We service and rebuild CNC trimming machines for workshops that cut composite and thermoformed mouldings.
We now want a five-axis CNC router of our own, to build, install and maintain ourselves.

1. Volume is 60 machines a year. It is a mid-priced machine: cost matters, but not above reliable cutting.
2. Mouldings measure up to 1200 x 2200 mm and stand up to 700 mm high on their fixtures. Work and fixture weigh up to 500 kg. Our fixtures clamp with M12 T-nuts (DIN 508) in 14 mm slots.
3. It must cut from above, from all four sides, and up to 20° upward into undercuts. Fixtures hold every side cut at least 450 mm above the table.
4. It must trim a closed edge all round, either way, from any starting heading, without stopping to unwind.
5. Cutting power is 5.5 kW at 24,000 rpm. Customers own ISO 30 holders. A tool with holder weighs up to 3 kg and reaches 100 mm below the gauge line. Eight tools change automatically.
6. Rapid speed is 35 m/min lengthwise and crosswise, 20 m/min vertically. Repeatability is ±0.05 mm in 300 mm.
7. Everything, with controls and cooling, fits a bay of 7 x 5 m with 4.5 m clear height, and weighs no more than 3500 kg.
8. Supply is 380 V, three phases, 50 Hz, 14.5 kW, with air at 0.6 MPa.
9. Abrasive dust falls on every shift. Guides and drives must be shielded from it.
10. The user fences the machine. Opening the fence gate must stop it.
11. Fitters need a place to stand at the high drives, with guardrails 1100 mm high on every open side (ISO 14122-3).
12. The maker is a sheet-metal and welding shop. Its mills take pieces up to 2.5 m; machining of longer weldments is hired. Its press brake can't bend a deep box round its own ram.

## Design

## What the cuts demand

Side cuts set the travels. I take 175 mm from the tilt axis to the gauge line, so with a 100 mm tool the tip stands 275 mm from the pivot. To touch the end of a 2200 mm moulding, the pivot must go 1100 + 275 = 1375 mm from the middle. I give the long axis ±1500 mm. Across, 600 + 275 = 875 mm is needed, and I give 950 mm on the left. The vertical travel is 800 mm.

At 24,000 rpm, 5.5 kW is 2.2 Nm. On a 12 mm cutter that is 2.2 / 0.006 = 370 N at the tip, the load case for head and ram.

A closed edge may start at any heading within ±180° and then needs a full turn either way. The swivel therefore needs ±540°.

## Moving the work, not the bridge

A travelling bridge would save floor length. But beam with platform, saddle, ram, head and columns come to an estimated 1.5 t, pushed along two tracks by two drives in step. A table of about 510 kg with 500 kg of work is lighter, stays low and needs one central drive. It sweeps 3000 + 2603 = 5603 mm, which the bay allows. So the bridge is fixed and the table moves.

The crosswise travel runs on to 1350 mm on the right, because tool changing and length measuring happen beside the table. The beam therefore overhangs the right column by 590 mm and the left by 140 mm.

## A stiff frame on a weight limit

Cast iron girders with 15 mm walls would weigh about 860 kg the pair. Steel tube of 150 x 300 x 5 mm takes 330 kg, so the bed is a welded S235 frame. The columns are 370 mm square tube with 8 mm walls.

The beam is a box of 370 x 375 mm in 8 mm plate. Saddle, ram and head weigh about 4.7 kN; over 2130 mm between column centres the beam sags FL³/48EI = 0.02 mm. A closed box can't be bent on the brake, so two channels are welded together, with ribs inside.

The table is 19 aluminium planks on a steel frame, each with one T-slot. At 1140 planks a year an extrusion die is worthwhile, and no slot has to be milled.

## Three straight axes

**Table.** A 50 mm screw with 50 mm lead turns at 700 rpm for 35 m/min. On pivoting ends, a bar of this span whirls near 520 rpm; on clamped ends, near 1200. Both ends therefore run in paired angular-contact bearings, and the far pair floats 2 mm each way for heat. A 9.55 Nm servo through 4:1 gives 2π x 9.55 x 4 / 0.05 = 4.8 kN, about 4.1 kN after losses. On the loaded table alone that is 4 m/s²; spinning up screw and motor takes part of it.

**Saddle.** A second long screw would bring the same whirl problem, so a ground rack and a 60 mm pinion drive it. 4.8 Nm x 15 / 0.03 m = 2.4 kN before losses. The price is play: 0.04 mm in the teeth and 0.026 mm from the reducer's 3 arc minutes.

**Ram.** A 32 x 10 screw turns at 2000 rpm for 20 m/min. Its 5.7 Nm servo gives about 3.2 kN after losses. An air cylinder carries most of the ram's 2.5 kN: at 0.55 MPa its 63 mm bore less the 20 mm rod lifts 1540 N. If the air fails, the motor brake must hold 2500 x 0.01 / 2π = 4 Nm.

The ram bends most at the bottom of its travel, where the tip hangs 1589 mm below the lower carriages. The 250 x 200 x 6 tube alone then bends about 0.06 mm under 370 N. Two ribs and the rail pads behind it help.

## A one-sided head with hollow joints

A fork round the spindle would be about 496 mm wide, if this arm were mirrored. One arm keeps the head to 368 mm and needs one tilt bearing. It must resist bending alone, so it is a hollow A356 casting with walls of 12 to 20 mm.

Both joints are bought hollow strain wave reducers, 100:1, with output bearings. The cutting force asks 370 x 0.275 = 102 Nm of the tilt, and a 3 kg tool at most 8 Nm more; the drive gives 155 Nm. The swivel gives 265 Nm. The tilt goes to ±130°.

Rotary joints for water, air and power would allow endless swivel, but nobody needs it. Plain torsion-rated lines hang in the ram as a seven-turn helix, which winds by one and a half turns each way. All eight pass through the swivel reducer's bore, and the spindle's six go on through the tilt reducer's.

## Tools, dust and stopping

A carousel with eight forks hangs beside the right column and slides 300 mm forward under the spindle's path. One fork stays empty for the tool in use, so seven are stored and one is working.

Folding bellows cover the bed and the beam's face. Carriages have wipers, and an oil pump feeds those of the three straight axes.

Three stop buttons and a socket for the fence gate open two safety relays. The drives brake under power first, then lose torque. Each straight axis also has limit switches and buffers.

## What the shop makes

At 60 machines a year most pieces are laser-cut, bent or sawn, then welded, with no press tools. Rail seats are separate bars of 2320, 1520 and 1450 mm, so a single one also fits the shop's own mills. Bed, beam and table frame are longer than 2.5 m, so they go out to a hired portal mill after welding, and each has all its seats cut in one set-up. The pedestal halves have one short leg, which clears the brake's ram. The head arm justifies a sand-casting pattern. Guides, screws, motors, reducers, spindle, chiller and control are bought.

## Build and service

The bed is levelled first; then come rails, screw and table. Columns follow, and the beam is lifted on with its platform by two eyes. Saddle and ram are joined on a bench and hung on the beam, then the head is bolted on from below. The crosswise drive comes off from the front, and a jack screw sets its mesh. Six hatches give a hand hole at the turns of the harness.

## Check against the brief

- **Volume, cost:** processes suit 60 a year; not costed, so parts and hours must still be priced.
- **Work size:** met. Side cuts reach 675 mm across on the short side and 1225 mm lengthwise from the middle; 600 and 1100 are needed. The tip rises 805 mm above the table.
- **Work weight, clamping:** met; with the table it puts 1.7 kN on each of six carriages when it is centred. Size 35 carriages are rated for over 30 kN each, three times the whole 9.9 kN. Slots are 14 mm.
- **Side cuts and undercuts:** met. The pivot comes down to 280 mm above the table, so a tip raised 20° reaches down to 374 mm.
- **Closed edges:** met for edges that curve outward all round, with nothing to spare; an edge with hollows must start nearer to 0°. So the program must first turn the swivel one turn back where that leaves more room; 180° is then spare.
- **Spindle and eight tools:** met with a bought 5.5 kW, 24,000 rpm, ISO 30 spindle and eight forks, but a fork's hold on a 3 kg tool isn't shown; its maker must rate it.
- **Speeds:** met by calculation for the motors: 2800, 2790 and 2000 rpm of a rated 3000. The table screw's whirl near 1200 rpm supposes that the floating pair clamps it; if it only guides, about 820 is left for 700, so the bearings' stiffness must be worked in.
- **Repeatability:** to be tested. Rack and reducer use 0.066 mm of the 0.10 mm band when direction reverses.
- **Bay:** met, at about 6.3 x 4.0 m and 3.99 m high; open cabinet doors need 4.4 m.
- **Mass:** missed. The estimate is 3800 kg, 9% over, and the guardrails, longer ladder with its gate, wider deck and dust covers asked for below will add to it. Will the buyer accept that? If not, more than 300 kg must come out of the frame, at a cost in stiffness.
- **Electrical supply:** to be tested. The rated outputs of all seven motors, without chiller and 24 V supply, add up to 13.8 kW before losses. The 0.7 kW left can't cover these, so the control must cap the joint draw of the drives and the spindle's inverter at 14.5 - 0.6 - 0.3 = 13.6 kW, which may slow acceleration and isn't set up yet.
- **Air:** not shown. The balancer's 0.55 MPa leaves 0.05 MPa for losses, and the pressure for the tool release isn't known; both must be settled from the makers' data.
- **Dust:** missed at ram and magazine, elsewhere to be tested. The ram's rails and screw have no bellows, only wipers and the cover in front; the magazine's rail has only wipers. The ram needs bellows, and may have to grow to hold their folds. The magazine's rail has no room for any at its ends and needs a sheet roof; the slide's plate already covers its front during cuts.
- **Gate:** provided for; stopping to be tested. The spindle may run on for 4 s, in which a person walks 6.4 m (1.6 m/s, ISO 13855), so the gate needs a lock that holds until it stands; the model has none yet.
- **Guardrails:** missed. The rear rail stands 1104 mm over the deck. Frames 1156 mm wide would leave a 253 mm gap in it; at 1225 mm they leave 115 mm, and ISO 14122-3 allows 120 mm. But the right end has only a rail 336 mm high, the beam side rises 516 mm, the ladder's end has no gate, and the deck is only 442 mm wide between its toe boards. The ladder's lowest rung hangs 1225 mm above the floor, and its rungs lie 370 mm apart, where ISO 14122-4 allows 300 mm. These need more work before release: full-height guardrails at the right end and beam side, clear of the saddle, a ladder with closer rungs that starts near the floor and clears the pedestal, a self-closing ladder gate, with its hinges, its swing over the deck and the step from the ladder, and a deck as wide as ISO 14122-2 asks, with the lifting eyes moved to the new balance.
- **Maker's limits:** met for the mills, as longer weldments go out. Missed on the brake: the two brackets of the ram's cable carrier are 66 mm wide with legs of 165 and 109 mm, which strike the punch. Each must be welded from two angles.

Two more points stay open. A fully loaded table at full speed carries ½ x 1010 x 0.583² = 172 J, and its buffer takes 150 J, so it relies on the drive having braked first. A buffer for this and the energy of screw and motor must be sized; it may cost some travel. The crosswise buffer takes 100 J against 81 J, and the ram's is a rubber stud against 14 J, both before motor energy, so they need the same sum. The machine isn't anchored, so the table servo's 12 kN peak must be limited in the control, or the feet may slip. A lower peak also lengthens the table's braking way, so the limit must be set together with the buffer.

The model below doesn't have the missing guardrails, the longer ladder and its gate, the wider deck, the dust covers, a larger table buffer, the fence gate's lock or the two-part carrier brackets yet; these, the table servo's limit, the cap on the joint power draw, the answer on mass and the open sums and tests hold up its release.

design.py (build123d, millimetres) builds the pieces and their assembly, and ends with product, the parts list, where each made piece names the folder of its shop programs. Part 1 of 7:

FILE: design.py
"""Five-axis fixed-bridge router with a moving table, a one-sided head and an eight-pocket carousel."""

from collections import namedtuple
from functools import cache
from math import acos, cos, hypot, pi, radians, sin, tan

from build123d import *


RIGHT, LEFT, BACK, FRONT, UP, DOWN = (1, 0, 0), (-1, 0, 0), (0, 1, 0), (0, -1, 0), (0, 0, 1), (0, 0, -1)
FROM_BASE = (Align.CENTER, Align.CENTER, Align.MIN)

# Metric screws: coarse pitch, clearance hole and counterbore; socket head and key (ISO 4762), button head (ISO 7380), nut (ISO 4032)
PITCH = {4: 0.7, 5: 0.8, 6: 1, 8: 1.25, 10: 1.5, 12: 1.75, 16: 2, 20: 2.5}
CLEAR = {4: 4.5, 5: 5.5, 6: 6.6, 8: 9, 10: 11, 12: 13.5, 16: 17.5, 20: 22}
COUNTERBORE = {5: 9.5, 6: 11, 8: 15, 12: 19.5}
SOCKET_HEAD = {4: (7, 3), 5: (8.5, 4), 6: (10, 5), 8: (13, 6), 10: (16, 8), 12: (18, 10), 16: (24, 14)}
BUTTON_HEAD = {4: (7.6, 2.2, 2.5), 5: (9.5, 2.75, 3), 6: (10.5, 3.3, 4)}
NUT = {5: (8, 4.7), 6: (10, 5.2), 8: (13, 6.8), 10: (17, 8), 12: (18, 10.8), 16: (24, 14.8), 20: (30, 18)}  # M10 is a weld nut, DIN 929
THIN_NUT = {8: (13, 4), 16: (24, 8), 22: (27, 5), 32: (39, 6)}  # fine pitch
WASHER, WASHER_T, CLINCH_HOLE = {6: 12, 8: 16}, 1.6, 5.4  # ISO 7089; hole for a self-clinching nut M4
SUNK_HEAD = 13.44  # ISO 10642 M6
EYE_BOLT = {12: (20, 30, 54), 16: (27, 35, 63)}  # DIN 580: length of the shank, eye and collar, outside of the ring
SCREW_SLOT = 7  # length of a slot for M4, where the screws of a long piece lie far apart
EDGE_BREAK = 0.3  # every laser-cut edge is broken by hand before bending, welding and coating; it is drawn square
VENT, LEAD_IN, FIT, NIP = 7, 0.5, 0.04, 0.1  # vent of a closed hollow; chamfer at a seat's mouth; play of a pilot; gap under a bearing cover

# Catalogue sizes of the bought units
Guide = namedtuple("Guide", "rail_w rail_h width height length across along screw")
Servo = namedtuple("Servo", "frame length cap flange pilot circle screw shaft shaft_l")
Planetary = namedtuple("Planetary", "frame length pilot circle shaft shaft_l motor")
Hollow = namedtuple("Hollow", "body flange flange_z0 flange_z1 case_l length bore shaft output circle screw flange_circle")
Nut = namedtuple("Nut", "screw body length flange flange_t circle bolt")
Y_GUIDE = Guide(34, 29, 100, 48, 112, 82, 62, 10)  # size 35, flanged
X_GUIDE = Guide(28, 26, 60, 45, 98, 40, 40, 8)  # size 30
Z_GUIDE = Guide(28, 28, 60, 45, 110, 40, 40, 8)  # size 30 on rollers
Y_MOTOR = Servo(130, 215, 45, 12, 110, 145, 8, 22, 55)
X_MOTOR = Servo(110, 215, 60, 12, 95, 130, 8, 19, 50)
Z_MOTOR = Servo(130, 200, 35, 12, 110, 145, 8, 22, 55)
C_MOTOR = Servo(80, 105, 25, 8, 70, 90, 5, 19, 35)
B_MOTOR = Servo(60, 108, 20, 6, 50, 70, 4, 14, 28)
DISC_MOTOR = Servo(130, 160, 55, 12, 110, 145, 8, 22, 35)
Y_REDUCER = Planetary(130, 130, 110, 130, 32, 70, Y_MOTOR)
X_REDUCER = Planetary(115, 110, 90, 115, 25, 68, X_MOTOR)
DISC_REDUCER = Planetary(130, 75, 110, 130, 32, 80, DISC_MOTOR)
C_REDUCER = Hollow(140, 170, 26, 40, 75, 105, 46, 56, 124, 100, 8, 156)  # size 40
B_REDUCER = Hollow(118, 142, 20, 32, 70, 106, 36, 45, 102, 80, 6, 130)  # size 32
Y_NUT, Z_NUT = Nut(50, 80, 150, 118, 18, 98, 10), Nut(32, 50, 90, 80, 14, 65, 8)
Y_BEARING, Z_BEARING, TAIL_BEARING = (40, 72, 30), (25, 62, 30), (20, 47, 14)  # bore, outside, width
Y_LEAD, Z_LEAD, Y_RATIO, X_RATIO, DISC_RATIO, WAVE_RATIO = 50, 10, 4, 15, 10, 100
C_TEETH, B_TEETH, BELT_PITCH, BELT_W, PULLEY_W, CLAMP_HUB = (32, 48), (24, 40), 5, 15, 19, 10  # HTD 5M
MODULE, PINION_TEETH, RACK_TEETH, RACK_W, RACK_SCREW_Y, FLANK_PLAY = 2, 30, 388, 24, 13, 0.01  # ground teeth
CYLINDER_W, CYLINDER_BORE, CYLINDER_BOLTS, CYLINDER_BOSS, ROD_D, ROD_THREAD = 75, 63, 56.5, (45, 28), 20, 16  # ISO 15552
GAUGE_D, TAPER_L, GROOVE_D, GROOVE_Z, HOLDER_L, TOOL_L, CUTTER_D = 31.75, 48.4, 44, -10, 51, 100, 12  # ISO 30 holder, 7:24, with ER32 nut

# Where the axes stand, and how far they go
SPINDLE_Y, RAM_X, TABLE_Y, PIVOT_Z = -325, 225, -1305, 1715
Y_TRAVEL, X_LEFT, X_RIGHT, Z_UP, Z_TRAVEL, C_SWING, B_SWING, SLIDE_STROKE = 3000, -950, 1350, 20, 800, 540, 130, 300

# Guideways
Stop = namedtuple("Stop", "length inset screws switch")
PAD_W, PAD_T, SHOULDER_H, Y_PAD_L, X_PAD_L, Z_PAD_L = 60, 20, 3, 2320, 1520, 1450
RAIL_PITCH, RAIL_GAP, RAIL_SINK = 160, 2, 12
STOP, Z_STOP = Stop(44, 68, ((24, -20), (24, 2)), -88), Stop(30, 30, ((15, -13), (15, 4)), -56)
STOP_T, STOP_HORN, SWITCH_L, SWITCH_GAP, END_CAP = 25, (11, -46, -36), 30, 1.5, 16
# A switch trips 4 to 6 past the range and brakes its drive. From full speed Y then stops in 36, X in 20 and Z in 10; their buffers begin 46, 26 and 21 after the switch
Y_BUFFER, X_BUFFER, X_OVERRUN, BUFFER_LUG, BUFFER_Y = (80, 50, 56), (50, 50), 32, (60, 60, 20), -25

# Bed; a tube is (width, height, wall)
BED_L, BED_Z, GIRDER, GIRDER_X, CAP_T = 4760, 50, (150, 300, 5), 465, 5
BED_TOP, BED_SIDE, BED_INSIDE = BED_Z + GIRDER[1], GIRDER_X + GIRDER[0] / 2, GIRDER_X - GIRDER[0] / 2
CROSS, CROSS_Z, TIE_YS, FOOT_YS = (150, 200, 5), 160, (100, 580), (-2620, -1740, -860, 1300, 1970)
BRACE, BRACE_Z, FRONT_BRACE, REAR_BRACE = (100, 200, 5), 240, (955, 32), (965, 45)  # x at the pedestal, angle to the bed
FOOT_W, FOOT_L, FOOT_H, FOOT_TIP, FOOT_T, FOOT_Z, FOOT_REACH = 160, 150, 80, 48, 8, 55, 100
STRUT_D, STRUT_Y, STRUT_Z, PED_WEB = 25, 72, 120, (150, 10)  # they back the legs of each foot bracket
PED_X, PED_W, PED_L, PED_T, PED_H, DECK_T, FLANGE_T = 1065, 380, 680, 8, 315, 10, 24
PED_TOP, PED_LAP = BED_Z + 2 * PED_H + DECK_T, 20
PORT_Z, PORT_D, BEAM_PORT_D, LEAD_HOLE_D, LINES_Y, WINDOW, EARTH_X = 520, 100, 70, 14, 170, 260, 100  # the harness's way
HATCH, HATCH_D, HATCH_BOLTS, PED_HATCH, BEAM_HATCH_XS = (200, 200, 3), 150, 170, (160, 530), (-1150, 505, 1065, 1640)  # a hand hole at each turn of the harness
COLUMN_HATCH_Z, BEAM_EYES = 1645, (2000, 105)  # the lifting eyes: apart, and from the beam's back, so that beam and platform hang level
COLUMN_HATCH_D = 92  # cut with a hole saw
SETTER_X, SETTER_Z, SETTER_TUBE, SETTER_L, SETTER_PLATE, SETTER_BOLTS = 1170, 612, (60, 60, 4), 350, (90, 150, 10), (56, 110)
SETTER_H, SETTER_SCREWS = 30, [(0, -16), (0, 16)]  # tools from 88 long reach it
TRAY_L, TRAY_W, TRAY_T, TRAY_Z, TRAY_TOP, TRAY_LIP = 350, 1120, 4, 415, 490, 45
MOUNT_PAD, MOUNT_BOLTS, MOUNT_FLANGE_T, TRAY_PAD_AT = (50, 130, 12), 90, 8, (75, 312)  # for guards and trays

# Y drive, measured along the screw from the middle of the bed
Y_AXIS_Z, Y_AXIS_H, SCREW_BED = 350, 70, (1650, 1900, 20)
BLOCK_Y, BLOCK, BLOCK_BOLTS, BLOCK_WALL, Y_COVER_CIRCLE = 1675, (190, 125, 50), 150, 10, 88
Y_BRACKET_Y, Y_BRACKET, Y_SCREW_END, Y_COUPLING = 1843, (190, 135, 32), 1790, (80, 84, 30, 32)
Y_NUT_BRACKET, Y_NUT_DROP, Y_NUT_BOLTS, NUT_PLATE = (140, 50), 65, 100, (140, 350, 19)
Y_FLOAT, BLOCK_DOWELS, BLOCK_DOWEL_D, BLOCK_DOWEL_DEPTH = 2, 110, 10, 16  # the far bearing floats, as the screw grows with heat
Y_CHAIN, Y_CHAIN_AT, Y_CHAIN_LEGS, TROUGH, TROUGH_YS = (60, 35, 55), (250, -1205), (1395, 300), (84, 40, 4), (-1800, 260)  # takes the oil to the table
MANIFOLD, MANIFOLD_BOLTS, OUTLET_PITCH, TABLE_MANIFOLD_Y = (110, 24, 20), 96, 12, 100

# Table
PLANKS, PLANK_PITCH, PLANK_W, PLANK_T, TABLE_W, TABLE_TOP = 19, 137, 136, 35, 1640, 655
TABLE_L, FRAME_TOP = PLANKS * PLANK_PITCH, TABLE_TOP - PLANK_T
SLOT_W, SLOT_LIP, SLOT_HEAD, SLOT_FLOOR = 14, 14, 23, 11  # T-slot DIN 650 - 14, for T-nuts DIN 508 M12
TRIM_T, END_BAR_T, SIDE_TUBE, TABLE_CROSS, SILL, SILL_L = 2, 8, (50, 120, 4), (50, 100, 3), (60, 60, 5), 1700
FRAME_L, FRAME_W = TABLE_L - 2 * (TRIM_T + END_BAR_T), TABLE_W - 2 * TRIM_T
STRINGER, STRINGER_COUNT, STRINGER_PITCH, TABLE_CROSS_YS = (40, 20), 5, 370, (150, 480, 810, 1140)
SHOE, SHOE_PITCH, WIPER_H = (120, 110, 22), 620, 90
SILL_Z = BED_TOP + PAD_T + Y_GUIDE.height + SHOE[2]
END_SCREW_XS, SIDE_SCREW_YS, TRIM_SCREW_GAP = (-710, 0, 710), (-1240, -425, 425, 1240), 70

# Bridge
COLUMN, COLUMN_Y, COLUMN_Z, COLUMN_TOP = (370, 370, 8), 255, PED_TOP + 2 * FLANGE_T, 2112
COLUMN_BOLTS = [(-155, -305), (0, -305), (155, -305), (-70, 160), (70, 160), (-155, 295), (0, 295), (155, 295)]
COLUMN_DOWELS, CAP_DOWELS, DOWEL_D = [(-55, -305), (80, 295)], [(-385, -70), (222, 70)], 12
CAP_IN, CAP_OUT, CAP_BOLTS = 435, 255, [(x, y) for x in (-385, 222) for y in (-140, 0, 140)]
GUSSET_T, TOE_GUSSET, HEEL_GUSSET, KNEE_GUSSET, GUSSET_XS = 12, (60, 125), (140, 470), (245, 245), (110, 150, 100)
BEAM_L, BEAM_Y, BEAM_D, BEAM_Z, BEAM_H, BEAM_T, BEAM_R, BEAM_RIB_PITCH = 3230, 65, 375, 2160, 370, 8, 10, 560
BEAM_RIB_ROOM = 1  # a rib is so much lower and shallower than the beam's inside
BEAM_TOP, BEAM_MID, BEAM_BACK = BEAM_Z + BEAM_H, BEAM_Z + BEAM_H / 2, BEAM_Y + BEAM_D
X_MID, X_RAIL_ZS, X_CARRIAGE_X, PINION_X, PINION_Z = (X_LEFT + X_RIGHT) / 2, (2205, 2485), 175, 210, 2297
RACK_X, RACK_Z, RACK_PAD = RAM_X + PINION_X - 4 * pi * MODULE, PINION_Z + MODULE * PINION_TEETH / 2, (2400, 36)
BELLOWS_Y, BELLOWS_Z, BELLOWS_H, BELLOWS_END_T = -35, 2355, 480, 3
BEAM_HOLE_X, BEAM_HOLE_D, NOZZLE = 410, 100, (85, 2010)

# Saddle; its back lies at y = 0
SADDLE_W, SADDLE_T, UPRIGHT_W, UPRIGHT_TOP, SADDLE_TOP = 580, 24, 370, 3190, BELLOWS_Z + BELLOWS_H / 2
SADDLE_RIB_T, SADDLE_RIB_D, SADDLE_ROOF = 12, 240, (-185, 325, 270, 12)
Z_RAIL_X, Z_CARRIAGE_ZS, Z_SPACER_H = 88, (2249, 2641), 36  # the ram is set plumb from the front, by shims on the X carriages
SADDLE_TIE, SADDLE_TIE_ZS, SADDLE_BAR, SADDLE_BAR_Z = (60, 35), (2240, 2485), (400, 50, 50), 2410  # with the spacers they rib the plate between its carriages
X_PLATE, X_PLATE_BOLTS, PINION_HOLE, JACK_LUG, JACK_L = (120, 190, 15), (70, 160), 76, (30, 20, 20), 130  # the jack screw lifts the pinion into mesh
Z_SCREW_Y, Z_NUT_Z, Z_NUT_BRACKET, Z_NUT_BOLTS = -160, 2520, (100, 80), (60, 40)
BALANCER_X, BALANCER_Y, BALANCER_Z, BALANCER_L, SHELF_T = -185, -250, 2830, 990, 20
BALANCER_STROKE, CYLINDER_CAP, PISTON_T, ROD_END, ROD_HOLE = 870, 40, 25, 33, 18  # the rods lie loose in their holes, and two nuts set each
RECEIVER, RECEIVER_AT, RECEIVER_BOLTS, RECEIVER_PORTS, REGULATOR_X = (220, 330), (120, 3020), (270, 260), (-60, 70), 70
SADDLE_MANIFOLD_Z, OIL_WAY = 2715, (20, 14)  # size, and place behind the plate
X_CHAIN, X_CHAIN_X, X_CHAIN_LEGS = (100, 60, 140), -1390, (1640, 1380)  # width, height, bend radius
Z_CHAIN, Z_CHAIN_AT, Z_CHAIN_LEGS = (100, 60, 245), (236, -31, 3700), (140, 975)
TONGUE_L, TONGUE_T, TONGUE_EDGE = 40, 4, 20

# Ram, measured from the C axis
RAM_TUBE, RAM_Z, RAM_L, RAM_RIB = (250, 200, 6), 2100, Z_PAD_L, (50, 100, 4)
RAM_TOP, LUG_T, LUG_ZS, LUG_Y = RAM_Z + RAM_L, 12, (2850, 3380), -15
RAM_FLANGE, RAM_FLANGE_Y, RAM_FOOT_T, C_PLATE_T, C_PLATE_BOLTS = (320, 335), 17.5, 15, 19, (290, 130)
COVER_W, COVER_FRONT, COVER_BACK, COVER_TOP, COVER_T = 277, -125, 125, 3645, 1.5
COVER_LEFT = 102  # the far leg is short, to clear the brake's ram
CAP_TOP, CAP_FOOT, CAP_BROW, CAP_BACK, CAP_SKIRT, CAP_SCREW_YS = 3960, -40, -10, 234, 3545, (160, 210)
ANCHOR, ANCHOR_Y, ANCHOR_Z, ANCHOR_BOLTS, ANCHOR_LUG, ANCHOR_LUG_Z = (170, 150, 6), 25, 2200, (120, 110), (62, 60, 15), 2165
INLET_Z, CHAIN_BRACKET = 3490, (165, 105, 3)
INLET_D, LEAD_HOLE_X, LEAD_HOLE_ZS = 54, 30, (2232, 3510)
Z_HEAD_T, CARTRIDGE, Z_COVER_CIRCLE, Z_PILLARS, Z_PILLAR_L = 24, (90, 124, 12, 106), 76, (170, 90), 111
Z_MOTOR_PLATE, Z_COUPLING, TAIL_Z, TAIL_T = (200, 130, 15), (56, 62, 20, 22), 2430, 20
PILLAR, C_PILLARS, C_PILLAR_L, C_MOTOR_PLATE, C_MOTOR_X = (20, 5.5), (200, 140), 85, (232, 170, 10), 74
PILLAR_SPIGOT, C_DOWELS, HELIX_TURNS, HELIX_PITCH = (14, 6), [(-145, -47.5), (145, 82.5)], 7, 150

# Head, measured from the point where B and C cross
HEAD_W, HEAD_TOP, HEAD_TAIL, BLOCK_UNDER, ARM_IN, ARM_OUT, HEAD_WALL, HEAD_R, THROAT_R = 200, 328, -120, 220, 112, 205, 18, 25, 45
DRAFT, CAST_STOCK, CAST_R, HAND_HOLE = 1.2, 3, 3, 124
C_FACE, B_FACE, PILOT_DEPTH = RAM_Z - RAM_FOOT_T - C_REDUCER.flange_z0 - PIVOT_Z, ARM_IN - B_REDUCER.flange_z1, 3
LINE_BUSH = (45, 20, 1)  # outside, length and lead-in; 1 tight in the arm, which closes its holes on the lines
HEAD_COVER_T, HEAD_COVER_BEVEL, HEAD_COVER_SCREWS = 43, 18, [(y, z) for y in (-91, 91) for z in (0, 140, 280)]
NAME_PLATE, NAME_PLATE_ZS, HOME_Z, HOME_SCREW_XS, HOME_XS = (62, 66, 0.8), (45, 178), 116, (135, 155), (100, 168)
HOME_T, HOME_REACH, HOME_GAP, HOME_LEAD = 3, 16, 1, (165, 90)  # the switch faces its flag along B
FLAG, FLAG_Y, FLAG_SCREW_YS = (88, 16, 3), -80, (-58, -44)
B_MOTOR_AT, B_MOTOR_X, B_PLATE_T, B_BOSSES = (-48, 266), 158, 8, [(-68, 190), (8, 190), (-34, 160)]
SPINDLE_W, SPINDLE_ZS, SPINDLE_BOLTS, MOUNT = 104, (-175, -70, 110, 190), [(y, z) for y in (-62, 62) for z in (-45, 90)], (144, -65, 125)
MOUNT_T = B_FACE + PILOT_DEPTH - SPINDLE_W / 2
MOUNT_HOLE, MOUNT_CHANNEL, MOUNT_SINK, SPINDLE_DOWELS = 54, (100, 15), 22, [(y, 20) for y in (-62, 62)]  # the lines rise in the channel
DIAMOND_D, DIAMOND_L, DIAMOND_LAND, DIAMOND_W = 5.94, 10, 1, 4  # the head of the spindle's second pin lets the distance of the holes be 0.15 off
DIAMOND_SHANK, DIAMOND_COLLAR, DIAMOND_SINK = (6.02, 10), (8, 2), (9, 2.1)  # r6 in H7 keeps the pin from turning, and the spindle shuts its collar in
SOCKET_X, SOCKET_Z, SOCKETS = 60, 165, [(-42, 12), (-29, 12), (-14, 15), (7, 24), (28, 12), (41, 12)]  # place and size: M23 and M12 sockets, four push-in fittings

# Magazine
DRUM_X, DRUM_Y, DRUM_TOP, DRUM_R, DRUM_H, DRUM_T, DRUM_LID_T, DRUM_GAP = 1535, -25, 1160, 287, 226, 2, 4, 40
DRUM_HOLE, DRUM_COLUMNS, DRUM_ROW, DRUM_SCREWS = 20, 39, 44, (110, 150)
POCKETS, POCKET_R, DISC_R, DISC_T, DISC_Z, FORK_T, FORK_SCREWS = 8, 200, 155, 12, 1043, 7.8, [(-62, -14), (-62, 14)]
HUB, HUB_CIRCLE, KEY, KEY_GRIP, KEYWAY_W, KEYWAY_TO = (60, 110, 100, 12), 85, (10, 8, 45), 0.02, 10.06, 19.3
HUB_SPIGOT, SHAFT_COLLAR, END_WASHER = (50, 8), (40, 20), (48, 6)  # a screw draws the hub up against the shaft's collar
BLOW_AT, BLOW_PIPE = (-15, -135), [(0, 0, 45), (-60, 15, 45), (-95, 25, 62), (-155, 42, 66)]  # blows the chips off the taper at the change
MAG_FOOT, MAG_FOOT_AT, MAG_FOOT_BOLTS, MAG_ARM, MAG_ARM_AT = (320, 145, 15), (255, 1328), (270, 105), (60, 100, 5), (320, 1315)
MAG_PLATE_X, MAG_PLATE_YS, MAG_PLATE_ZS, MAG_PLATE_T = 1740, (-250, 400), (1245, 1365), 19
MAG_RAIL_Y, MAG_RAIL_L, MAG_RAIL_Z, MAG_CARRIAGE_YS = 15, 520, 1295, (120, 222)
SLIDE_T, SLIDE_YS, SLIDE_TOP, PUSHER_YS = 15, (-275, 272), 1340, (-245, 395)

# Guards, platform and ladder. The guards shut off neither the cutter nor the gap between table and columns: the user's fence does, and its gate is wired to the gate socket
GUARD_X, GUARD_Z, GUARD_TOP, GUARD_R, GUARD_TUBE, GUARD_BASE, GUARD_ROD = 1055, 260, 605, 295, (25, 25, 2), (50, 50, 3), 16
FRONT_GUARD, REAR_GUARD, GUARD_BOLT_YS = (-2120, 6, 510), (1990, 4, 525), (650, 1600, 2150)  # middle, ribs, pitch
POST, RAILING_Y, RAILING_W, RAILING_XS, RAILING_TOP, MID_RAIL_Z = (40, 40, 2), 950, 1225, (-442.5, 897.5), 3118, 2727
BEARER, HANGER, BEARER_XS, WALK_Z, WALK_T, WALK_XS = (60, 60, 4), (100, 40, 4), (-940, 250, 1400), 2010, 4, (-985, 1510)  # 1100 under the top rail (ISO 14122-3)
HANGER_TOP, TOE_H, LOW_RAIL_Z = 2400, 104, 2330
LADDER_XS, LADDER_Y, LADDER_Z, LADDER_TOP, RUNG, RUNG_ZS, HANDRAIL_Y = (-1370, -1030), 750, 1190, 3185, (25, 2), (1225, 1595, 1965), 410
STAY, STAY_ZS, STAY_HOLE = (50, 8, 60), (1260, 1545, 2470), 38
VALVE_Z, DUMP_Z, AIR_SET_Z, STOP_BOX_Z, PUMP_Z = SERVICE_ZS = (900, 1215, 1400, 1545, 1790)  # behind the right column
SERVICE_BOLTS, AIR_HOLE_Z, AIR_HOLE_D, WALK_STOP_AT = 140, 1100, 50, (780, 2440)

# Cabinet, chiller and console
CAB_X, CAB_D, CAB_Y, CAB_W, CAB_Z, CAB_TOP, CAB_T, CAB_LID_T = 1200, 505, 1250, 1000, 170, 1700, 2, 4
CAB_H, CAB_FRAME_T, DOOR, DOOR_GAP, HINGE_GAP, HANDLE_AT = CAB_TOP - CAB_Z - 2 * CAB_LID_T, 2, (470, 1456, 18), 4, 1100, (-165, 5)
EYES, PLINTH, PLINTH_FEET = (330, 880), (70, 110, 5), 450
GLAND_AT, GLAND_PLATE, GLAND_HOLES = (250, 376), (425, 192, 2), [(-143, 32), (-75, 50), (10, 50), (95, 32), (170, 32)]
HARNESS_Y, LOW_PORT, MAINS_AT, PANEL, PANEL_Z, PANEL_X, FAN_Z = 900, (1050, 294), (110, -200), (900, 1050, 4), 1125, 28, 1450
DOOR_SWINGS, HINGE_R, HINGE_L, DOOR_STUD_AT, CAB_STUD_AT = (162, 172), 5, 60, (175, -500), (300, 420)
STOP_DEPTH, STOP_LAP, GASKET_T, GASKET_LAP, MULLION = 22, 15, 6, 10, (25, 25, 2)  # the doors' edges squeeze the gasket to 4
STUD_BASE, BOLT_AT, BOLT_H, BOLT_THROW = 1.5, (170, 640), 26.1, 18  # two spring bolts reach 14 behind the door stop
DOOR_PLUG_AT, PLUG_D = (-105, 165), 18
ISOLATOR, ISOLATOR_AT, ISOLATOR_BOLTS, GATE_Z = (90, 110, 80), (375, 1125), 48, 900  # in the far wall
UNITS = {  # width, height, depth and places on the mounting plate
    "inverter": (150, 260, 200, [(-330, 340)]), "large drive": (90, 200, 200, [(-170, 340), (-60, 340), (50, 340), (160, 340)]),
    "small drive": (55, 170, 190, [(260, 340), (340, 340)]), "filter": (60, 250, 100, [(-245, -10)]), "branches": (380, 90, 75, [(-170, -300)]),
    "breakers": (160, 90, 75, [(-120, 0)]), "contactor": (55, 90, 95, [(20, 0), (90, 0)]), "safety relay": (45, 100, 115, [(170, 0), (360, -300)]),
    "supply": (60, 130, 120, [(250, 0)]), "resistor": (60, 240, 30, [(370, -10), (-370, -10)]), "I/O board": (200, 110, 25, [(200, -300)]),
    "terminals": (500, 50, 45, [(-100, -440)]), "duct": (820, 30, 60, [(0, 160), (0, -190)])}
CHILLER_AT, CHILLER, CHILLER_Z, CHILLER_FAN, GRILLE = (1490, 2232), (500, 655, 790), 60, (420, 90), (460, 530)
CONSOLE_AT, BASE, BASE_TOP, BASE_T, SKIRT_H, CASTORS = (1487, -3210), (500, 565), 95, 6, 50, (410, 440)
BASE_HOLE, BASE_WEIGHT = (40, 60), (340, 520, 20)  # size, and place behind the middle; a plate against tipping
STAND_W, STAND_FRONT, STAND_BACK, STAND_BOW, STAND_NECK, CONSOLE_T = 380, -120, 150, 18, [(150, 1000), (245, 1130)], 2
DESK_W, DESK_NOSE, DESK_APRON, DESK_L, DESK_D, DESK_SLOPE = 440, (-195, 1075), 90, 650, 85, 40
CONTROLLER, KEYPAD, CONTROLLER_S, KEYPAD_S = (345, 285), (345, 270), 465, 185  # size, and middle along the slope
BUTTONS = {"stop": [(-135, -85)], "green": [(-85, -88), (130, -45)], "blue": [(-40, -88), (130, -100)], "black": [(25, -92), (75, -92)]}


# ---- Patterns, sections and holes

def at(x, y, z=0, up=UP, along=None):
    """A place whose z points up; unless along says otherwise, its x is level."""
    level = Vector(UP).cross(Vector(up))
    return Plane((x, y, z), along or (level if level.length > 1e-9 else RIGHT), up).location


def both(value):
    return (-value, value)


def row(count, pitch):
    return [(k - (count - 1) / 2) * pitch for k in range(count)]


def corners(w, h, x=0, y=0):
    return [(x + u, y + v) for u in both(w / 2) for v in both(h / 2)]


def ring(count, d, start=45, x=0, y=0):
    return [(x + d / 2 * cos(radians(start + 360 * k / count)), y + d / 2 * sin(radians(start + 360 * k / count))) for k in range(count)]


def level(points, z):
    return [(x, y, z) for x, y in points]


def pad_holes(length):
    return row((length - 170) // RAIL_PITCH + 1, RAIL_PITCH)


def rail_holes(pad_l, pads):
    return [middle + x for middle in row(pads, pad_l) for x in pad_holes(pad_l)]


def tube_section(w, h, wall):
    with BuildSketch() as section:
        RectangleRounded(w, h, 2 * wall)
        RectangleRounded(w - 2 * wall, h - 2 * wall, wall, mode=Mode.SUBTRACT)
    return section.sketch


def pipe_section(d, wall):
    with BuildSketch() as section:
        Circle(d / 2)
        Circle(d / 2 - wall, mode=Mode.SUBTRACT)
    return section.sketch


def rectangle(w, h, r=0, x=0, y=0):
    with BuildSketch() as sketch:
        with Locations((x, y)):
            RectangleRounded(w, h, r) if r else Rectangle(w, h)
    return sketch.sketch


def outline(*points):
    """A closed outline, anticlockwise; a third number rounds that corner."""
    with BuildSketch() as sketch:
        Polygon(*[p[:2] for p in points], align=None)
        for x, y, r in (p for p in points if len(p) > 2):
            fillet(sketch.vertices().sort_by_distance((x, y, 0))[0], r)
    face = sketch.sketch.face()
    return face if face.normal_at().Z > 0 else -face


def bent_section(points, t, r):
    """Sheet of thickness t, left of a line through the points, bent with inside radius r."""
    line = [Vector(p) for p in points]
    normals = [Vector(UP).cross(b - a).normalized() for a, b in zip(line, line[1:])]
    near, far = [points[0]], [tuple(line[0] + normals[0] * t)[:2]]
    for p, m, n in zip(line[1:], normals, normals[1:]):
        q, turns_left = p + (m + n) * (t / (1 + m.dot(n))), m.cross(n).Z > 0
        near.append((p.X, p.Y, r + t * turns_left))
        far.append((q.X, q.Y, r + t * (not turns_left)))
    return outline(*near, points[-1], tuple(line[-1] + normals[-1] * t)[:2], *far[::-1])


def channel_section(w, leg, t, r):
    """A U that stands on y = 0."""
    return bent_section([(-w / 2, leg), (-w / 2, 0), (w / 2, 0), (w / 2, leg)], t, r)


def half_section(*steps, bore=0):
    """Half the section of a round piece, from its (diameter, z) corners."""
    return Plane.XZ * outline((bore / 2, steps[0][1]), *[(d / 2, z) for d, z in steps], (bore / 2, steps[-1][1]))


def holes(d, points, way=UP, depth=None):
    with Locations(*[at(*p, up=way) for p in points]):
        Hole(d / 2, depth)


def screw_slots(points, t):
    """Slots along x for M4, through a wall on z = 0."""
    with BuildSketch(mode=Mode.PRIVATE) as slots:
        with Locations(*points):
            SlotOverall(SCREW_SLOT, CLEAR[4])
    extrude(slots.sketch, t, mode=Mode.SUBTRACT)


def blind_threads(d, points, way, depth):
    holes(d, points, way, depth)
    holes(round(d - PITCH[d], 1), points, way, depth + 4 * PITCH[d])


def counterbores(d, points, way, sink):
    with Locations(*[at(*p, up=way) for p in points]):
        CounterBoreHole(CLEAR[d] / 2, COUNTERBORE[d] / 2, sink)


def seat(d, point, way=UP, depth=None):
    """A bored seat with its lead-in."""
    with Locations(at(*point, up=way)):
        Hole(d / 2, depth)
        Cone(d / 2, d / 2 + LEAD_IN, LEAD_IN, align=(Align.CENTER, Align.CENTER, Align.MAX), mode=Mode.SUBTRACT)


def block(x0, x1, y0, y1, z0, z1, mode=Mode.ADD):
    with Locations(((x0 + x1) / 2, (y0 + y1) / 2, (z0 + z1) / 2)):
        Box(abs(x1 - x0), abs(y1 - y0), abs(z1 - z0), mode=mode)


def barrel(d, z0, z1, mode=Mode.ADD, points=((0, 0),)):
    with Locations(*level(points, min(z0, z1))):
        Cylinder(d / 2, abs(z1 - z0), align=FROM_BASE, mode=mode)


def mitre(z, angle, keep):
    """Cuts a tube off through the point z on its axis; the cut rises with x by the angle."""
    split(bisect_by=Plane((0, 0, z), z_dir=(-sin(radians(angle)), 0, cos(radians(angle)))), keep=keep)


# ---- Plain stock

@cache
def cut_tube(section, length, vented=True):
    with BuildPart() as part:
        extrude(tube_section(*section), length)
        if vented:
            holes(VENT, [(0, -section[1] / 2, length / 2)], FRONT, section[2] + 1)
    return part.part


@cache
def cut_pipe(d, wall, length):
    with BuildPart() as part:
        extrude(pipe_section(d, wall), length)
    return part.part


@cache
def cut_rod(d, length):
    with BuildPart() as part:
        barrel(d, 0, length)
    return part.part


@cache
def cut_plate(w, h, t, r=0):
    with BuildPart() as part:
        extrude(rectangle(w, h, r), t)
    return part.part


@cache
def gusset(w, h, t=GUSSET_T, land=10):
    with BuildPart() as part:
        extrude(outline((0, 0), (w, 0), (w, land), (land, h), (0, h)), t)
    return part.part


HATCH_SPOTS = corners(HATCH_BOLTS, HATCH_BOLTS)


def hand_hole(place, wall, d=HATCH_D):
    with Locations(place):
        Hole(d / 2, wall + 1)
        with Locations(*HATCH_SPOTS):
            Hole(3, wall + 1)


@cache
def make_hatch():
    with BuildPart() as part:
        extrude(rectangle(*HATCH[:2], 8), HATCH[2])
        holes(CLEAR[6], HATCH_SPOTS)
    return part.part


# ---- Bed

STRUT_YS = [y + s for y in FOOT_YS for s in both(STRUT_Y)]


@cache
def make_girder():
    """z runs to the front from the bed's middle."""
    with BuildPart() as part:
        extrude(tube_section(*GIRDER), BED_L / 2, both=True)
        holes(VENT, [(0, -GIRDER[1] / 2, 0)], FRONT, GIRDER[2] + 1)
        for side in both(1):
            holes(STRUT_D, [(side * GIRDER[0] / 2, STRUT_Z - BED_Z - GIRDER[1] / 2, SPINDLE_Y - y) for y in STRUT_YS], (side, 0, 0), GIRDER[2] + 1)
    return part.part


def make_foot_strut():
    return cut_rod(STRUT_D, GIRDER[0])


MOUNT_SPOTS = [(0, y) for y in both(MOUNT_BOLTS / 2)]


@cache
def mount_plate(t, d):
    with BuildPart() as part:
        extrude(rectangle(*MOUNT_PAD[:2], 5), t)
        holes(d, MOUNT_SPOTS)
    return part.part


def make_mount_pad():
    return mount_plate(MOUNT_PAD[2], 8)


def make_girder_cap():
    return cut_plate(GIRDER[0], GIRDER[1], CAP_T, 2 * GIRDER[2])


def make_cross_tube():
    return cut_tube(CROSS, 2 * BED_INSIDE)


def make_tie_tube():
    return cut_tube(CROSS, PED_X - PED_W / 2 - BED_SIDE)


def brace_length(x, angle):
    return (x - BED_SIDE) / sin(radians(angle))


@cache
def brace(x, angle):
    length = brace_length(x, angle)
    with BuildPart() as part:
        extrude(tube_section(*BRACE), 2 * length, both=True)
        mitre(0, -angle, Keep.TOP)
        mitre(length, 90 - angle, Keep.BOTTOM)
        holes(VENT, [(-BRACE[0] / 2, 0, length / 2)], LEFT, BRACE[2] + 1)
    return part.part


def make_front_brace():
    return brace(*FRONT_BRACE)


def make_rear_brace():
    return brace(*REAR_BRACE)


@cache
def make_foot_bracket():
    with BuildPart() as part:
        extrude(Plane.YZ * channel_section(FOOT_W, FOOT_H, FOOT_T, 10), FOOT_L)
        extrude(Plane.XZ * outline((20, FOOT_H), (FOOT_L, FOOT_TIP), (FOOT_L, FOOT_H)), FOOT_W, both=True, mode=Mode.SUBTRACT)
        holes(CLEAR[20], [(FOOT_REACH, 0)])
    return part.part


@cache
def pedestal_half(d=0, points=()):
    """One leg is short, so that it clears the brake's ram while the other is bent."""
    half = PED_W / 2
    with BuildPart() as part:
        extrude(bent_section([(-half, PED_L / 2 - PED_LAP), (-half, 0), (half, 0), (half, PED_L / 2 + PED_LAP)], PED_T, BEAM_R), PED_H)
        for size, spots in zip(d or (), points):
            holes(size, [(x, 0, z - PED_TOP + PED_H) for x, z in spots], FRONT, PED_T + 1)
    return part.part


def make_pedestal_half():
    return pedestal_half()


def make_pedestal_back():
    return pedestal_half((PORT_D, 6), (((0, PORT_Z),), ((EARTH_X, PORT_Z),)))


@cache
def make_pedestal_front():
    with BuildPart() as part:
        add(pedestal_half((8, LEAD_HOLE_D), (tuple(corners(*SETTER_BOLTS, SETTER_X - PED_X, SETTER_Z)), ((SETTER_X - PED_X, SETTER_Z),))))
        hand_hole(at(-PED_W / 2, PED_HATCH[0], PED_HATCH[1] - PED_TOP + PED_H, LEFT), PED_T)
    return part.part


def make_pedestal_web():
    return cut_plate(PED_L - 2 * PED_T, *PED_WEB)


@cache
def make_pedestal_deck():
    with BuildPart() as part:
        extrude(rectangle(PED_W, PED_L, BEAM_R + PED_T), DECK_T)
        extrude(rectangle(WINDOW, 2 * WINDOW, 40), DECK_T, mode=Mode.SUBTRACT)
    return part.part


@cache
def column_flange(bolt):
    with BuildPart() as part:
        extrude(rectangle(PED_W, PED_L, BEAM_R + PED_T), FLANGE_T)
        extrude(rectangle(WINDOW, WINDOW, 40, 0, COLUMN_Y - PED_L / 2), FLANGE_T, mode=Mode.SUBTRACT)
        holes(bolt, COLUMN_BOLTS)
        holes(DOWEL_D, COLUMN_DOWELS)
    return part.part


def make_pedestal_top():
    return column_flange(16)


@cache
def rail_pad(length, guide, stop):
    with BuildPart() as part:
        block(-length / 2, length / 2, -PAD_W / 2, PAD_W / 2, 0, PAD_T)
        block(-length / 2, length / 2, guide.rail_w / 2, PAD_W / 2, PAD_T, PAD_T + SHOULDER_H)
        holes(8, [(x, 0) for x in pad_holes(length)])
        holes(10, [(end, y) for x, y in stop.screws for end in both(length / 2 - stop.inset + x)])
    return part.part


def make_y_pad():
    return rail_pad(Y_PAD_L, Y_GUIDE, STOP)


@cache
def stop_block(stop):
    """Its horn holds the switch beside the carriage; it is turned over for the rail's other end."""
    beyond, outer, inner = STOP_HORN
    tip = stop.switch - beyond
    with BuildPart() as part:
        extrude(outline((tip, outer, 2), (stop.length, outer, 4), (stop.length, 13, 4), (0, 13), (0, inner, 2), (tip, inner, 2)), STOP_T)
        holes(CLEAR[10], stop.screws)
        holes(8, [(stop.switch, outer, STOP_T / 2)], FRONT, inner - outer)
    return part.part


def make_stop_block():
    return stop_block(STOP)


UPRIGHT_YS = (BLOCK_Y + BLOCK[2] / 2, Y_BRACKET_Y + Y_BRACKET[2] / 2)
SCREW_BED_BOLTS = [(x, y) for x in both(BLOCK_BOLTS / 2) for y in UPRIGHT_YS]
SCREW_BED_DOWELS = [(x, y) for y in UPRIGHT_YS for x in both(BLOCK_DOWELS / 2)]


@cache
def make_screw_bed():
    start, end, t = SCREW_BED
    with BuildPart() as part:
        block(-BED_INSIDE, BED_INSIDE, start, end, 0, t)
        holes(12, SCREW_BED_BOLTS)
        holes(BLOCK_DOWEL_D, SCREW_BED_DOWELS)
    return part.part


def upright(w, h, t):
    """A block round the Y screw's axis, bolted down and dowelled at both sides."""
    block(-w / 2, w / 2, -Y_AXIS_H, h - Y_AXIS_H, 0, t)
    counterbores(12, [(x, h - Y_AXIS_H, t / 2) for x in both(BLOCK_BOLTS / 2)], BACK, h - 65)
    holes(BLOCK_DOWEL_D, [(x, -Y_AXIS_H, t / 2) for x in both(BLOCK_DOWELS / 2)], FRONT, BLOCK_DOWEL_DEPTH)


@cache
def make_bearing_block():
    with BuildPart() as part:
        upright(*BLOCK)
        holes(Y_BEARING[1] - 10, [(0, 0)])
        seat(Y_BEARING[1], (0, 0, BLOCK[2]), UP, BLOCK[2] - BLOCK_WALL)
        blind_threads(6, level(ring(4, Y_COVER_CIRCLE), BLOCK[2]), UP, 18)
    return part.part


@cache
def y_cover(gap):
    """Its spigot ends at a gap from a bearing that lies against the block's wall."""
    spigot, depth, rim = Y_BEARING[1] - 0.1, BLOCK[2] - BLOCK_WALL - Y_BEARING[2] - gap, Y_COVER_CIRCLE + 16
    with BuildPart() as part:
        revolve(half_section((spigot - 2 * LEAD_IN, -depth), (spigot, LEAD_IN - depth), (spigot, 0), (rim, 0), (rim, 9), (rim - 2, 10), bore=60), Axis.Z)
        holes(CLEAR[6], ring(4, Y_COVER_CIRCLE))
    return part.part


def make_y_bearing_cover():
    return y_cover(-NIP)


def make_y_float_cover():
    return y_cover(2 * Y_FLOAT)


@cache
def make_y_motor_bracket():
    with BuildPart() as part:
        upright(*Y_BRACKET)
        seat(Y_REDUCER.pilot, (0, 0, Y_BRACKET[2]))
        holes(CLEAR[8], ring(4, Y_REDUCER.circle))
    return part.part


TROUGH_Z = CROSS_Z + CROSS[1] / 2
Y_CHAIN_Z = TROUGH_Z + TROUGH[2] + Y_CHAIN[1] / 2 + Y_CHAIN[2]
Y_CHAIN_ENDS = [Y_CHAIN_AT[1] + leg for leg in Y_CHAIN_LEGS]


def tongue_holes(size):
    return both(size[0] / 2 - TONGUE_EDGE)


@cache
def make_trough():
    with BuildPart() as part:
        extrude(Plane.XZ.offset(-TROUGH_YS[1]) * channel_section(*TROUGH, TROUGH[2]), TROUGH_YS[1] - TROUGH_YS[0])
        holes(5, [(x, Y_CHAIN_ENDS[0] + TONGUE_L / 2) for x in tongue_holes(Y_CHAIN)])
    return part.part


@cache
def make_tray_end():
    """An angle; x runs outward from the end of the bellows, y up from the floor."""
    with BuildPart() as part:
        extrude(bent_section([(-TRAY_LIP, TRAY_Z - 5), (TRAY_T, TRAY_Z - 5), (TRAY_T, TRAY_TOP)], TRAY_T, TRAY_T), TRAY_W / 2, both=True)
    return part.part


@cache
def make_tray_bracket():
    """x runs outward from the girder's end, y up from the floor."""
    (y, z), tip, step = TRAY_PAD_AT, TRAY_L - TRAY_T, TRAY_L - TRAY_LIP - 1
    tail, low, high = -y - MOUNT_PAD[1] / 2, z - 22, BED_TOP - 5
    with BuildPart() as part:
        extrude(outline((tail, low), (15, low), (15, BED_TOP - 10), (tip, TRAY_Z - 20), (tip, TRAY_Z - 5), (step, TRAY_Z - 5), (step, TRAY_Z + 4),
                        (-5, TRAY_Z + 4), (-5, high), (tail, high)), MOUNT_FLANGE_T)
        extrude(outline((15, BED_TOP + 5, 4), (TRAY_L - 70, TRAY_Z - 8, 4), (15, TRAY_Z - 8, 4)), MOUNT_FLANGE_T, mode=Mode.SUBTRACT)
        holes(CLEAR[8], [(x - y, z) for x in both(MOUNT_BOLTS / 2)])
    return part.part


@cache
def make_setter_plate():
    with BuildPart() as part:
        extrude(rectangle(*SETTER_PLATE[:2], 6), SETTER_PLATE[2])
        holes(CLEAR[8], corners(*SETTER_BOLTS))
        holes(LEAD_HOLE_D, [(0, 0)])
    return part.part


@cache
def make_setter_arm():
    with BuildPart() as part:
        extrude(tube_section(*SETTER_TUBE), SETTER_L)
        for d, spots in ((9, [(0, 0)]), (4, SETTER_SCREWS)):
            holes(d, [(x, SETTER_TUBE[1] / 2, y - SPINDLE_Y - SETTER_PLATE[2]) for x, y in spots], BACK, SETTER_TUBE[2] + 1)
    return part.part


def make_setter_cap():
    return cut_plate(*SETTER_TUBE, 2 * SETTER_TUBE[2])


# ---- Table

@cache
def make_side_tube():
    with BuildPart() as part:
        extrude(tube_section(*SIDE_TUBE), FRAME_L / 2, both=True)
        holes(4, [(SIDE_TUBE[0] / 2, z, y) for y in SIDE_SCREW_YS for z in both(TRIM_SCREW_GAP / 2)], RIGHT, SIDE_TUBE[2] + 1)
        holes(VENT, [(0, -SIDE_TUBE[1] / 2, 0)], FRONT, SIDE_TUBE[2] + 1)
    return part.part


def make_table_cross_tube():
    return cut_tube(TABLE_CROSS, FRAME_W - 2 * SIDE_TUBE[0])


def trim_screws(spots):
    return [(x, y) for x in spots for y in both(TRIM_SCREW_GAP / 2)]


@cache
def make_end_bar():
    with BuildPart() as part:
        extrude(rectangle(FRAME_W, SIDE_TUBE[1]), END_BAR_T)
        holes(4, trim_screws(END_SCREW_XS))
    return part.part


@cache
def table_trim(length, spots):
    """The screws' heads cover its slots."""
    with BuildPart() as part:
        extrude(rectangle(length, SIDE_TUBE[1]), TRIM_T)
        screw_slots(trim_screws(spots), TRIM_T)
    return part.part


def make_end_trim():
    return table_trim(TABLE_W, END_SCREW_XS)


def make_side_trim():
    return table_trim(TABLE_L - 2 * TRIM_T - 1, SIDE_SCREW_YS)


@cache
def make_stringer():
    with BuildPart() as part:
        extrude(rectangle(*STRINGER), FRAME_L / 2, both=True)
        holes(6, [(0, 0, y) for y in row(PLANKS, PLANK_PITCH)], BACK)
    return part.part


def make_sill():
    return cut_tube(SILL, SILL_L)


@cache
def make_shoe():
    with BuildPart() as part:
        extrude(rectangle(*SHOE[:2], 6), SHOE[2])
        holes(CLEAR[10], corners(Y_GUIDE.across, Y_GUIDE.along))
    return part.part


def make_wiper_plate():
    return cut_plate(TRAY_W, WIPER_H, TRAY_T, 3)


Y_NUT_SEAT = Y_NUT.flange_t - Y_NUT.length / 2  # the nut's middle lies under the table's
Y_NUT_SPOTS = [(x, Y_NUT_SEAT + Y_NUT_BRACKET[1] / 2) for x in both(Y_NUT_BOLTS / 2)]
MANIFOLD_SPOTS = [(x, 0) for x in both(MANIFOLD_BOLTS / 2)]


@cache
def make_nut_plate():
    with BuildPart() as part:
        extrude(rectangle(*NUT_PLATE[:2], 6), NUT_PLATE[2])
        holes(CLEAR[16], Y_NUT_SPOTS)
        holes(5, [(x, TABLE_MANIFOLD_Y) for x, _ in MANIFOLD_SPOTS])
    return part.part


CHAIN_ARM_Y, CHAIN_ARM_Z = TABLE_Y + TABLE_CROSS_YS[1] - TABLE_CROSS[0] / 2, Y_CHAIN_Z + Y_CHAIN[2] - Y_CHAIN[1] / 2 - TROUGH[2]


@cache
def make_chain_arm():
    """An angle that hangs from a cross tube; x runs back, y up."""
    t, reach = TROUGH[2], CHAIN_ARM_Y - Y_CHAIN_ENDS[1]
    with BuildPart() as part:
        extrude(bent_section([(-reach, 0), (0, 0), (0, FRAME_TOP - SIDE_TUBE[1] / 2 - CHAIN_ARM_Z)], t, t), Y_CHAIN[0] / 2, both=True)
        holes(5, [(TONGUE_L / 2 - reach, 0, z) for z in tongue_holes(Y_CHAIN)], FRONT, t + 1)
    return part.part


Y_NUT_TOP = SILL_Z + SILL[1] - NUT_PLATE[2] - Y_AXIS_Z


@cache
def make_y_nut_bracket():
    w, t = Y_NUT_BRACKET
    with BuildPart() as part:
        block(-w / 2, w / 2, -Y_NUT_DROP, Y_NUT_TOP, 0, t)
        seat(Y_NUT.body, (0, 0, t))
        blind_threads(Y_NUT.bolt, level(ring(6, Y_NUT.circle, 0), t), UP, 22)
        blind_threads(16, [(x, Y_NUT_TOP, t / 2) for x in both(Y_NUT_BOLTS / 2)], BACK, 30)
    return part.part


def plank_profile():
    """The extrusion's outline and its four voids."""
    half = [(PLANK_W / 2, 0), (PLANK_W / 2, PLANK_T), (SLOT_W / 2, PLANK_T), (SLOT_W / 2, PLANK_T - SLOT_LIP), (SLOT_HEAD / 2, PLANK_T - SLOT_LIP), (SLOT_HEAD / 2, SLOT_FLOOR)]
    voids = [[(s * x0, 4), (s * x1, 4), (s * x1, PLANK_T - 4), (s * x0, PLANK_T - 4)] for s in both(1) for x0, x1 in ((17, 39), (42.5, 64))]
    return half + [(-x, y) for x, y in half[::-1]], voids


@cache
def make_plank():
    shape, voids = plank_profile()
    with BuildPart() as part:
        extrude(outline(*shape), TABLE_W / 2, both=True)
        for void in voids:
            extrude(outline(*void), TABLE_W / 2, both=True, mode=Mode.SUBTRACT)
        with Locations(*[at(0, SLOT_FLOOR, z, BACK) for z in row(STRINGER_COUNT, STRINGER_PITCH)]):
            CounterSinkHole(CLEAR[6] / 2, SUNK_HEAD / 2, SLOT_FLOOR + 1, 90)
    return part.part


# ---- Columns and beam

def make_column_foot():
    return column_flange(CLEAR[16])

@cache
def make_left_column():
    with BuildPart() as part:
        extrude(tube_section(*COLUMN), COLUMN_TOP - COLUMN_Z)
        holes(8, [(LADDER_XS[1] + STAY_HOLE + PED_X, COLUMN[1] / 2, z - COLUMN_Z) for z in STAY_ZS[:2]], BACK, COLUMN[2] + 1)
    return part.part


@cache
def make_right_column():
    half, wall = COLUMN[0] / 2, COLUMN[2] + 1
    with BuildPart() as part:
        extrude(tube_section(*COLUMN), COLUMN_TOP - COLUMN_Z)
        holes(8, [(half, y - COLUMN_Y, z - COLUMN_Z) for y, z in corners(*MAG_FOOT_BOLTS, *MAG_FOOT_AT)], RIGHT, wall)
        holes(6, [(x, half, z - COLUMN_Z) for z in SERVICE_ZS for x in both(SERVICE_BOLTS / 2)], BACK, wall)
        holes(AIR_HOLE_D, [(0, half, AIR_HOLE_Z - COLUMN_Z)], BACK, wall)
        holes(AIR_HOLE_D, [(half, MAG_FOOT_AT[0] - 20 - COLUMN_Y, MAG_FOOT_AT[1] - COLUMN_Z)], RIGHT, wall)
        holes(12, [(NOZZLE[0], -half, NOZZLE[1] - COLUMN_Z)], FRONT, wall)
        hand_hole(at(half, 0, COLUMN_HATCH_Z - COLUMN_Z, RIGHT), COLUMN[2], COLUMN_HATCH_D)
    return part.part


def make_toe_gusset():
    return gusset(*TOE_GUSSET)


def make_heel_gusset():
    return gusset(*HEEL_GUSSET)


def make_knee_gusset():
    return gusset(*KNEE_GUSSET)


@cache
def beam_flange(bolt, w):
    with BuildPart() as part:
        extrude(rectangle(CAP_IN + CAP_OUT, w, 16, (CAP_OUT - CAP_IN) / 2), FLANGE_T)
        extrude(rectangle(WINDOW, WINDOW, 40), FLANGE_T, mode=Mode.SUBTRACT)
        holes(bolt, CAP_BOLTS)
        holes(DOWEL_D, CAP_DOWELS)
    return part.part


def make_column_cap():
    return beam_flange(CLEAR[16], COLUMN[1])


def make_beam_seat():
    return beam_flange(16, COLUMN[1] - 30)


SWITCH_HOLE_XS = [X_MID + s for s in both(X_PAD_L + 17)]
CHAIN_END_X = X_CHAIN_X + X_CHAIN_LEGS[0] + TONGUE_L / 2


@cache
def make_beam_front():
    """x runs up, y back from the face, z to the left from the beam's middle."""
    top, wall = BEAM_H / 2, BEAM_T + 1
    with BuildPart() as part:
        extrude(channel_section(BEAM_H, BEAM_D / 2, BEAM_T, BEAM_R), BEAM_L / 2, both=True)
        holes(BEAM_HOLE_D, [(top, LINES_Y - BEAM_Y, RAM_X - BEAM_HOLE_X)], RIGHT, wall)
        holes(BEAM_PORT_D, [(-top, LINES_Y - BEAM_Y, RAM_X - PED_X)], LEFT, wall)
        holes(5, [(top, LINES_Y - BEAM_Y + y, RAM_X - CHAIN_END_X) for y in tongue_holes(X_CHAIN)], RIGHT, wall)
        holes(6, [(BELLOWS_Z - BEAM_MID + x, 0, z) for x in both(100) for z in both(BEAM_L / 2 - 22)], FRONT, wall)
        holes(LEAD_HOLE_D, [(X_RAIL_ZS[1] - BEAM_MID, 0, RAM_X - x) for x in SWITCH_HOLE_XS], FRONT, wall)
    return part.part


@cache
def make_beam_back():
    with BuildPart() as part:
        extrude(channel_section(BEAM_H, BEAM_D / 2, BEAM_T, BEAM_R), BEAM_L / 2, both=True)
        holes(8, [(STAY_ZS[2] - BEAM_MID, 0, LADDER_XS[0] + STAY_HOLE - RAM_X)], FRONT, BEAM_T + 1)
        holes(6, [(WALK_STOP_AT[1] - BEAM_MID, 0, WALK_STOP_AT[0] + x - RAM_X) for x in both(SERVICE_BOLTS / 2)], FRONT, BEAM_T + 1)
        holes(CLEAR[16], [(BEAM_H / 2, BEAM_EYES[1], z) for z in both(BEAM_EYES[0] / 2)], RIGHT, BEAM_T + 1)
        for x in BEAM_HATCH_XS:
            hand_hole(at(0, 0, x - RAM_X, FRONT), BEAM_T)
    return part.part


@cache
def make_beam_rib():
    """It stands on the front half's web, and the fillet welds close the gaps to the flanges."""
    w, h, nip = (BEAM_D - BEAM_RIB_ROOM) / 2 - BEAM_T, (BEAM_H - BEAM_RIB_ROOM) / 2 - BEAM_T, 20
    with BuildPart() as part:
        extrude(outline((nip - w, -h), (w - nip, -h), (w, nip - h), (w, h - nip), (w - nip, h), (nip - w, h), (-w, h - nip), (-w, nip - h)), BEAM_T)
        extrude(rectangle(WINDOW, WINDOW, 60), BEAM_T, mode=Mode.SUBTRACT)
    return part.part


def make_beam_end():
    return cut_plate(BEAM_D, BEAM_H, CAP_T, BEAM_R + BEAM_T)


def make_x_pad():
    return rail_pad(X_PAD_L, X_GUIDE, STOP)


RACK_SCREW_XS = row(12, 200)


@cache
def make_rack_pad():
    """The rack's back lies against its shoulder; y = 0 is the pitch line."""
    length, w = RACK_PAD
    with BuildPart() as part:
        block(-length / 2, length / 2, -MODULE, w - MODULE, 0, PAD_T)
        block(-length / 2, length / 2, RACK_W - MODULE, w - MODULE, PAD_T, PAD_T + SHOULDER_H)
        holes(6, [(x, RACK_SCREW_Y) for x in RACK_SCREW_XS])
    return part.part


@cache
def make_buffer_lug():
    with BuildPart() as part:
        extrude(rectangle(*BUFFER_LUG[:2]), BUFFER_LUG[2])
        holes(10, [(0, 0)])
    return part.part


@cache
def make_bellows_end():
    with BuildPart() as part:
        extrude(bent_section([(0, BELLOWS_Y - BEAM_Y), (0, 0), (-36, 0)], BELLOWS_END_T, 3), BELLOWS_H / 2, both=True)
        holes(CLEAR[6], [(-22, 0, z) for z in both(100)], FRONT)
    return part.part


# ---- Saddle

X_CARRIAGE_BOLTS = [p for x in both(X_CARRIAGE_X) for z in X_RAIL_ZS for p in corners(X_GUIDE.along, X_GUIDE.across, x, z - BELLOWS_Z)]
SPARE_HOLES = [(x + dx, X_RAIL_ZS[1] - BELLOWS_Z + z) for x in both(X_CARRIAGE_X) for dx in both(X_GUIDE.along / 2) for z in row(3, 64)]  # tapped, for options such as a dust hose
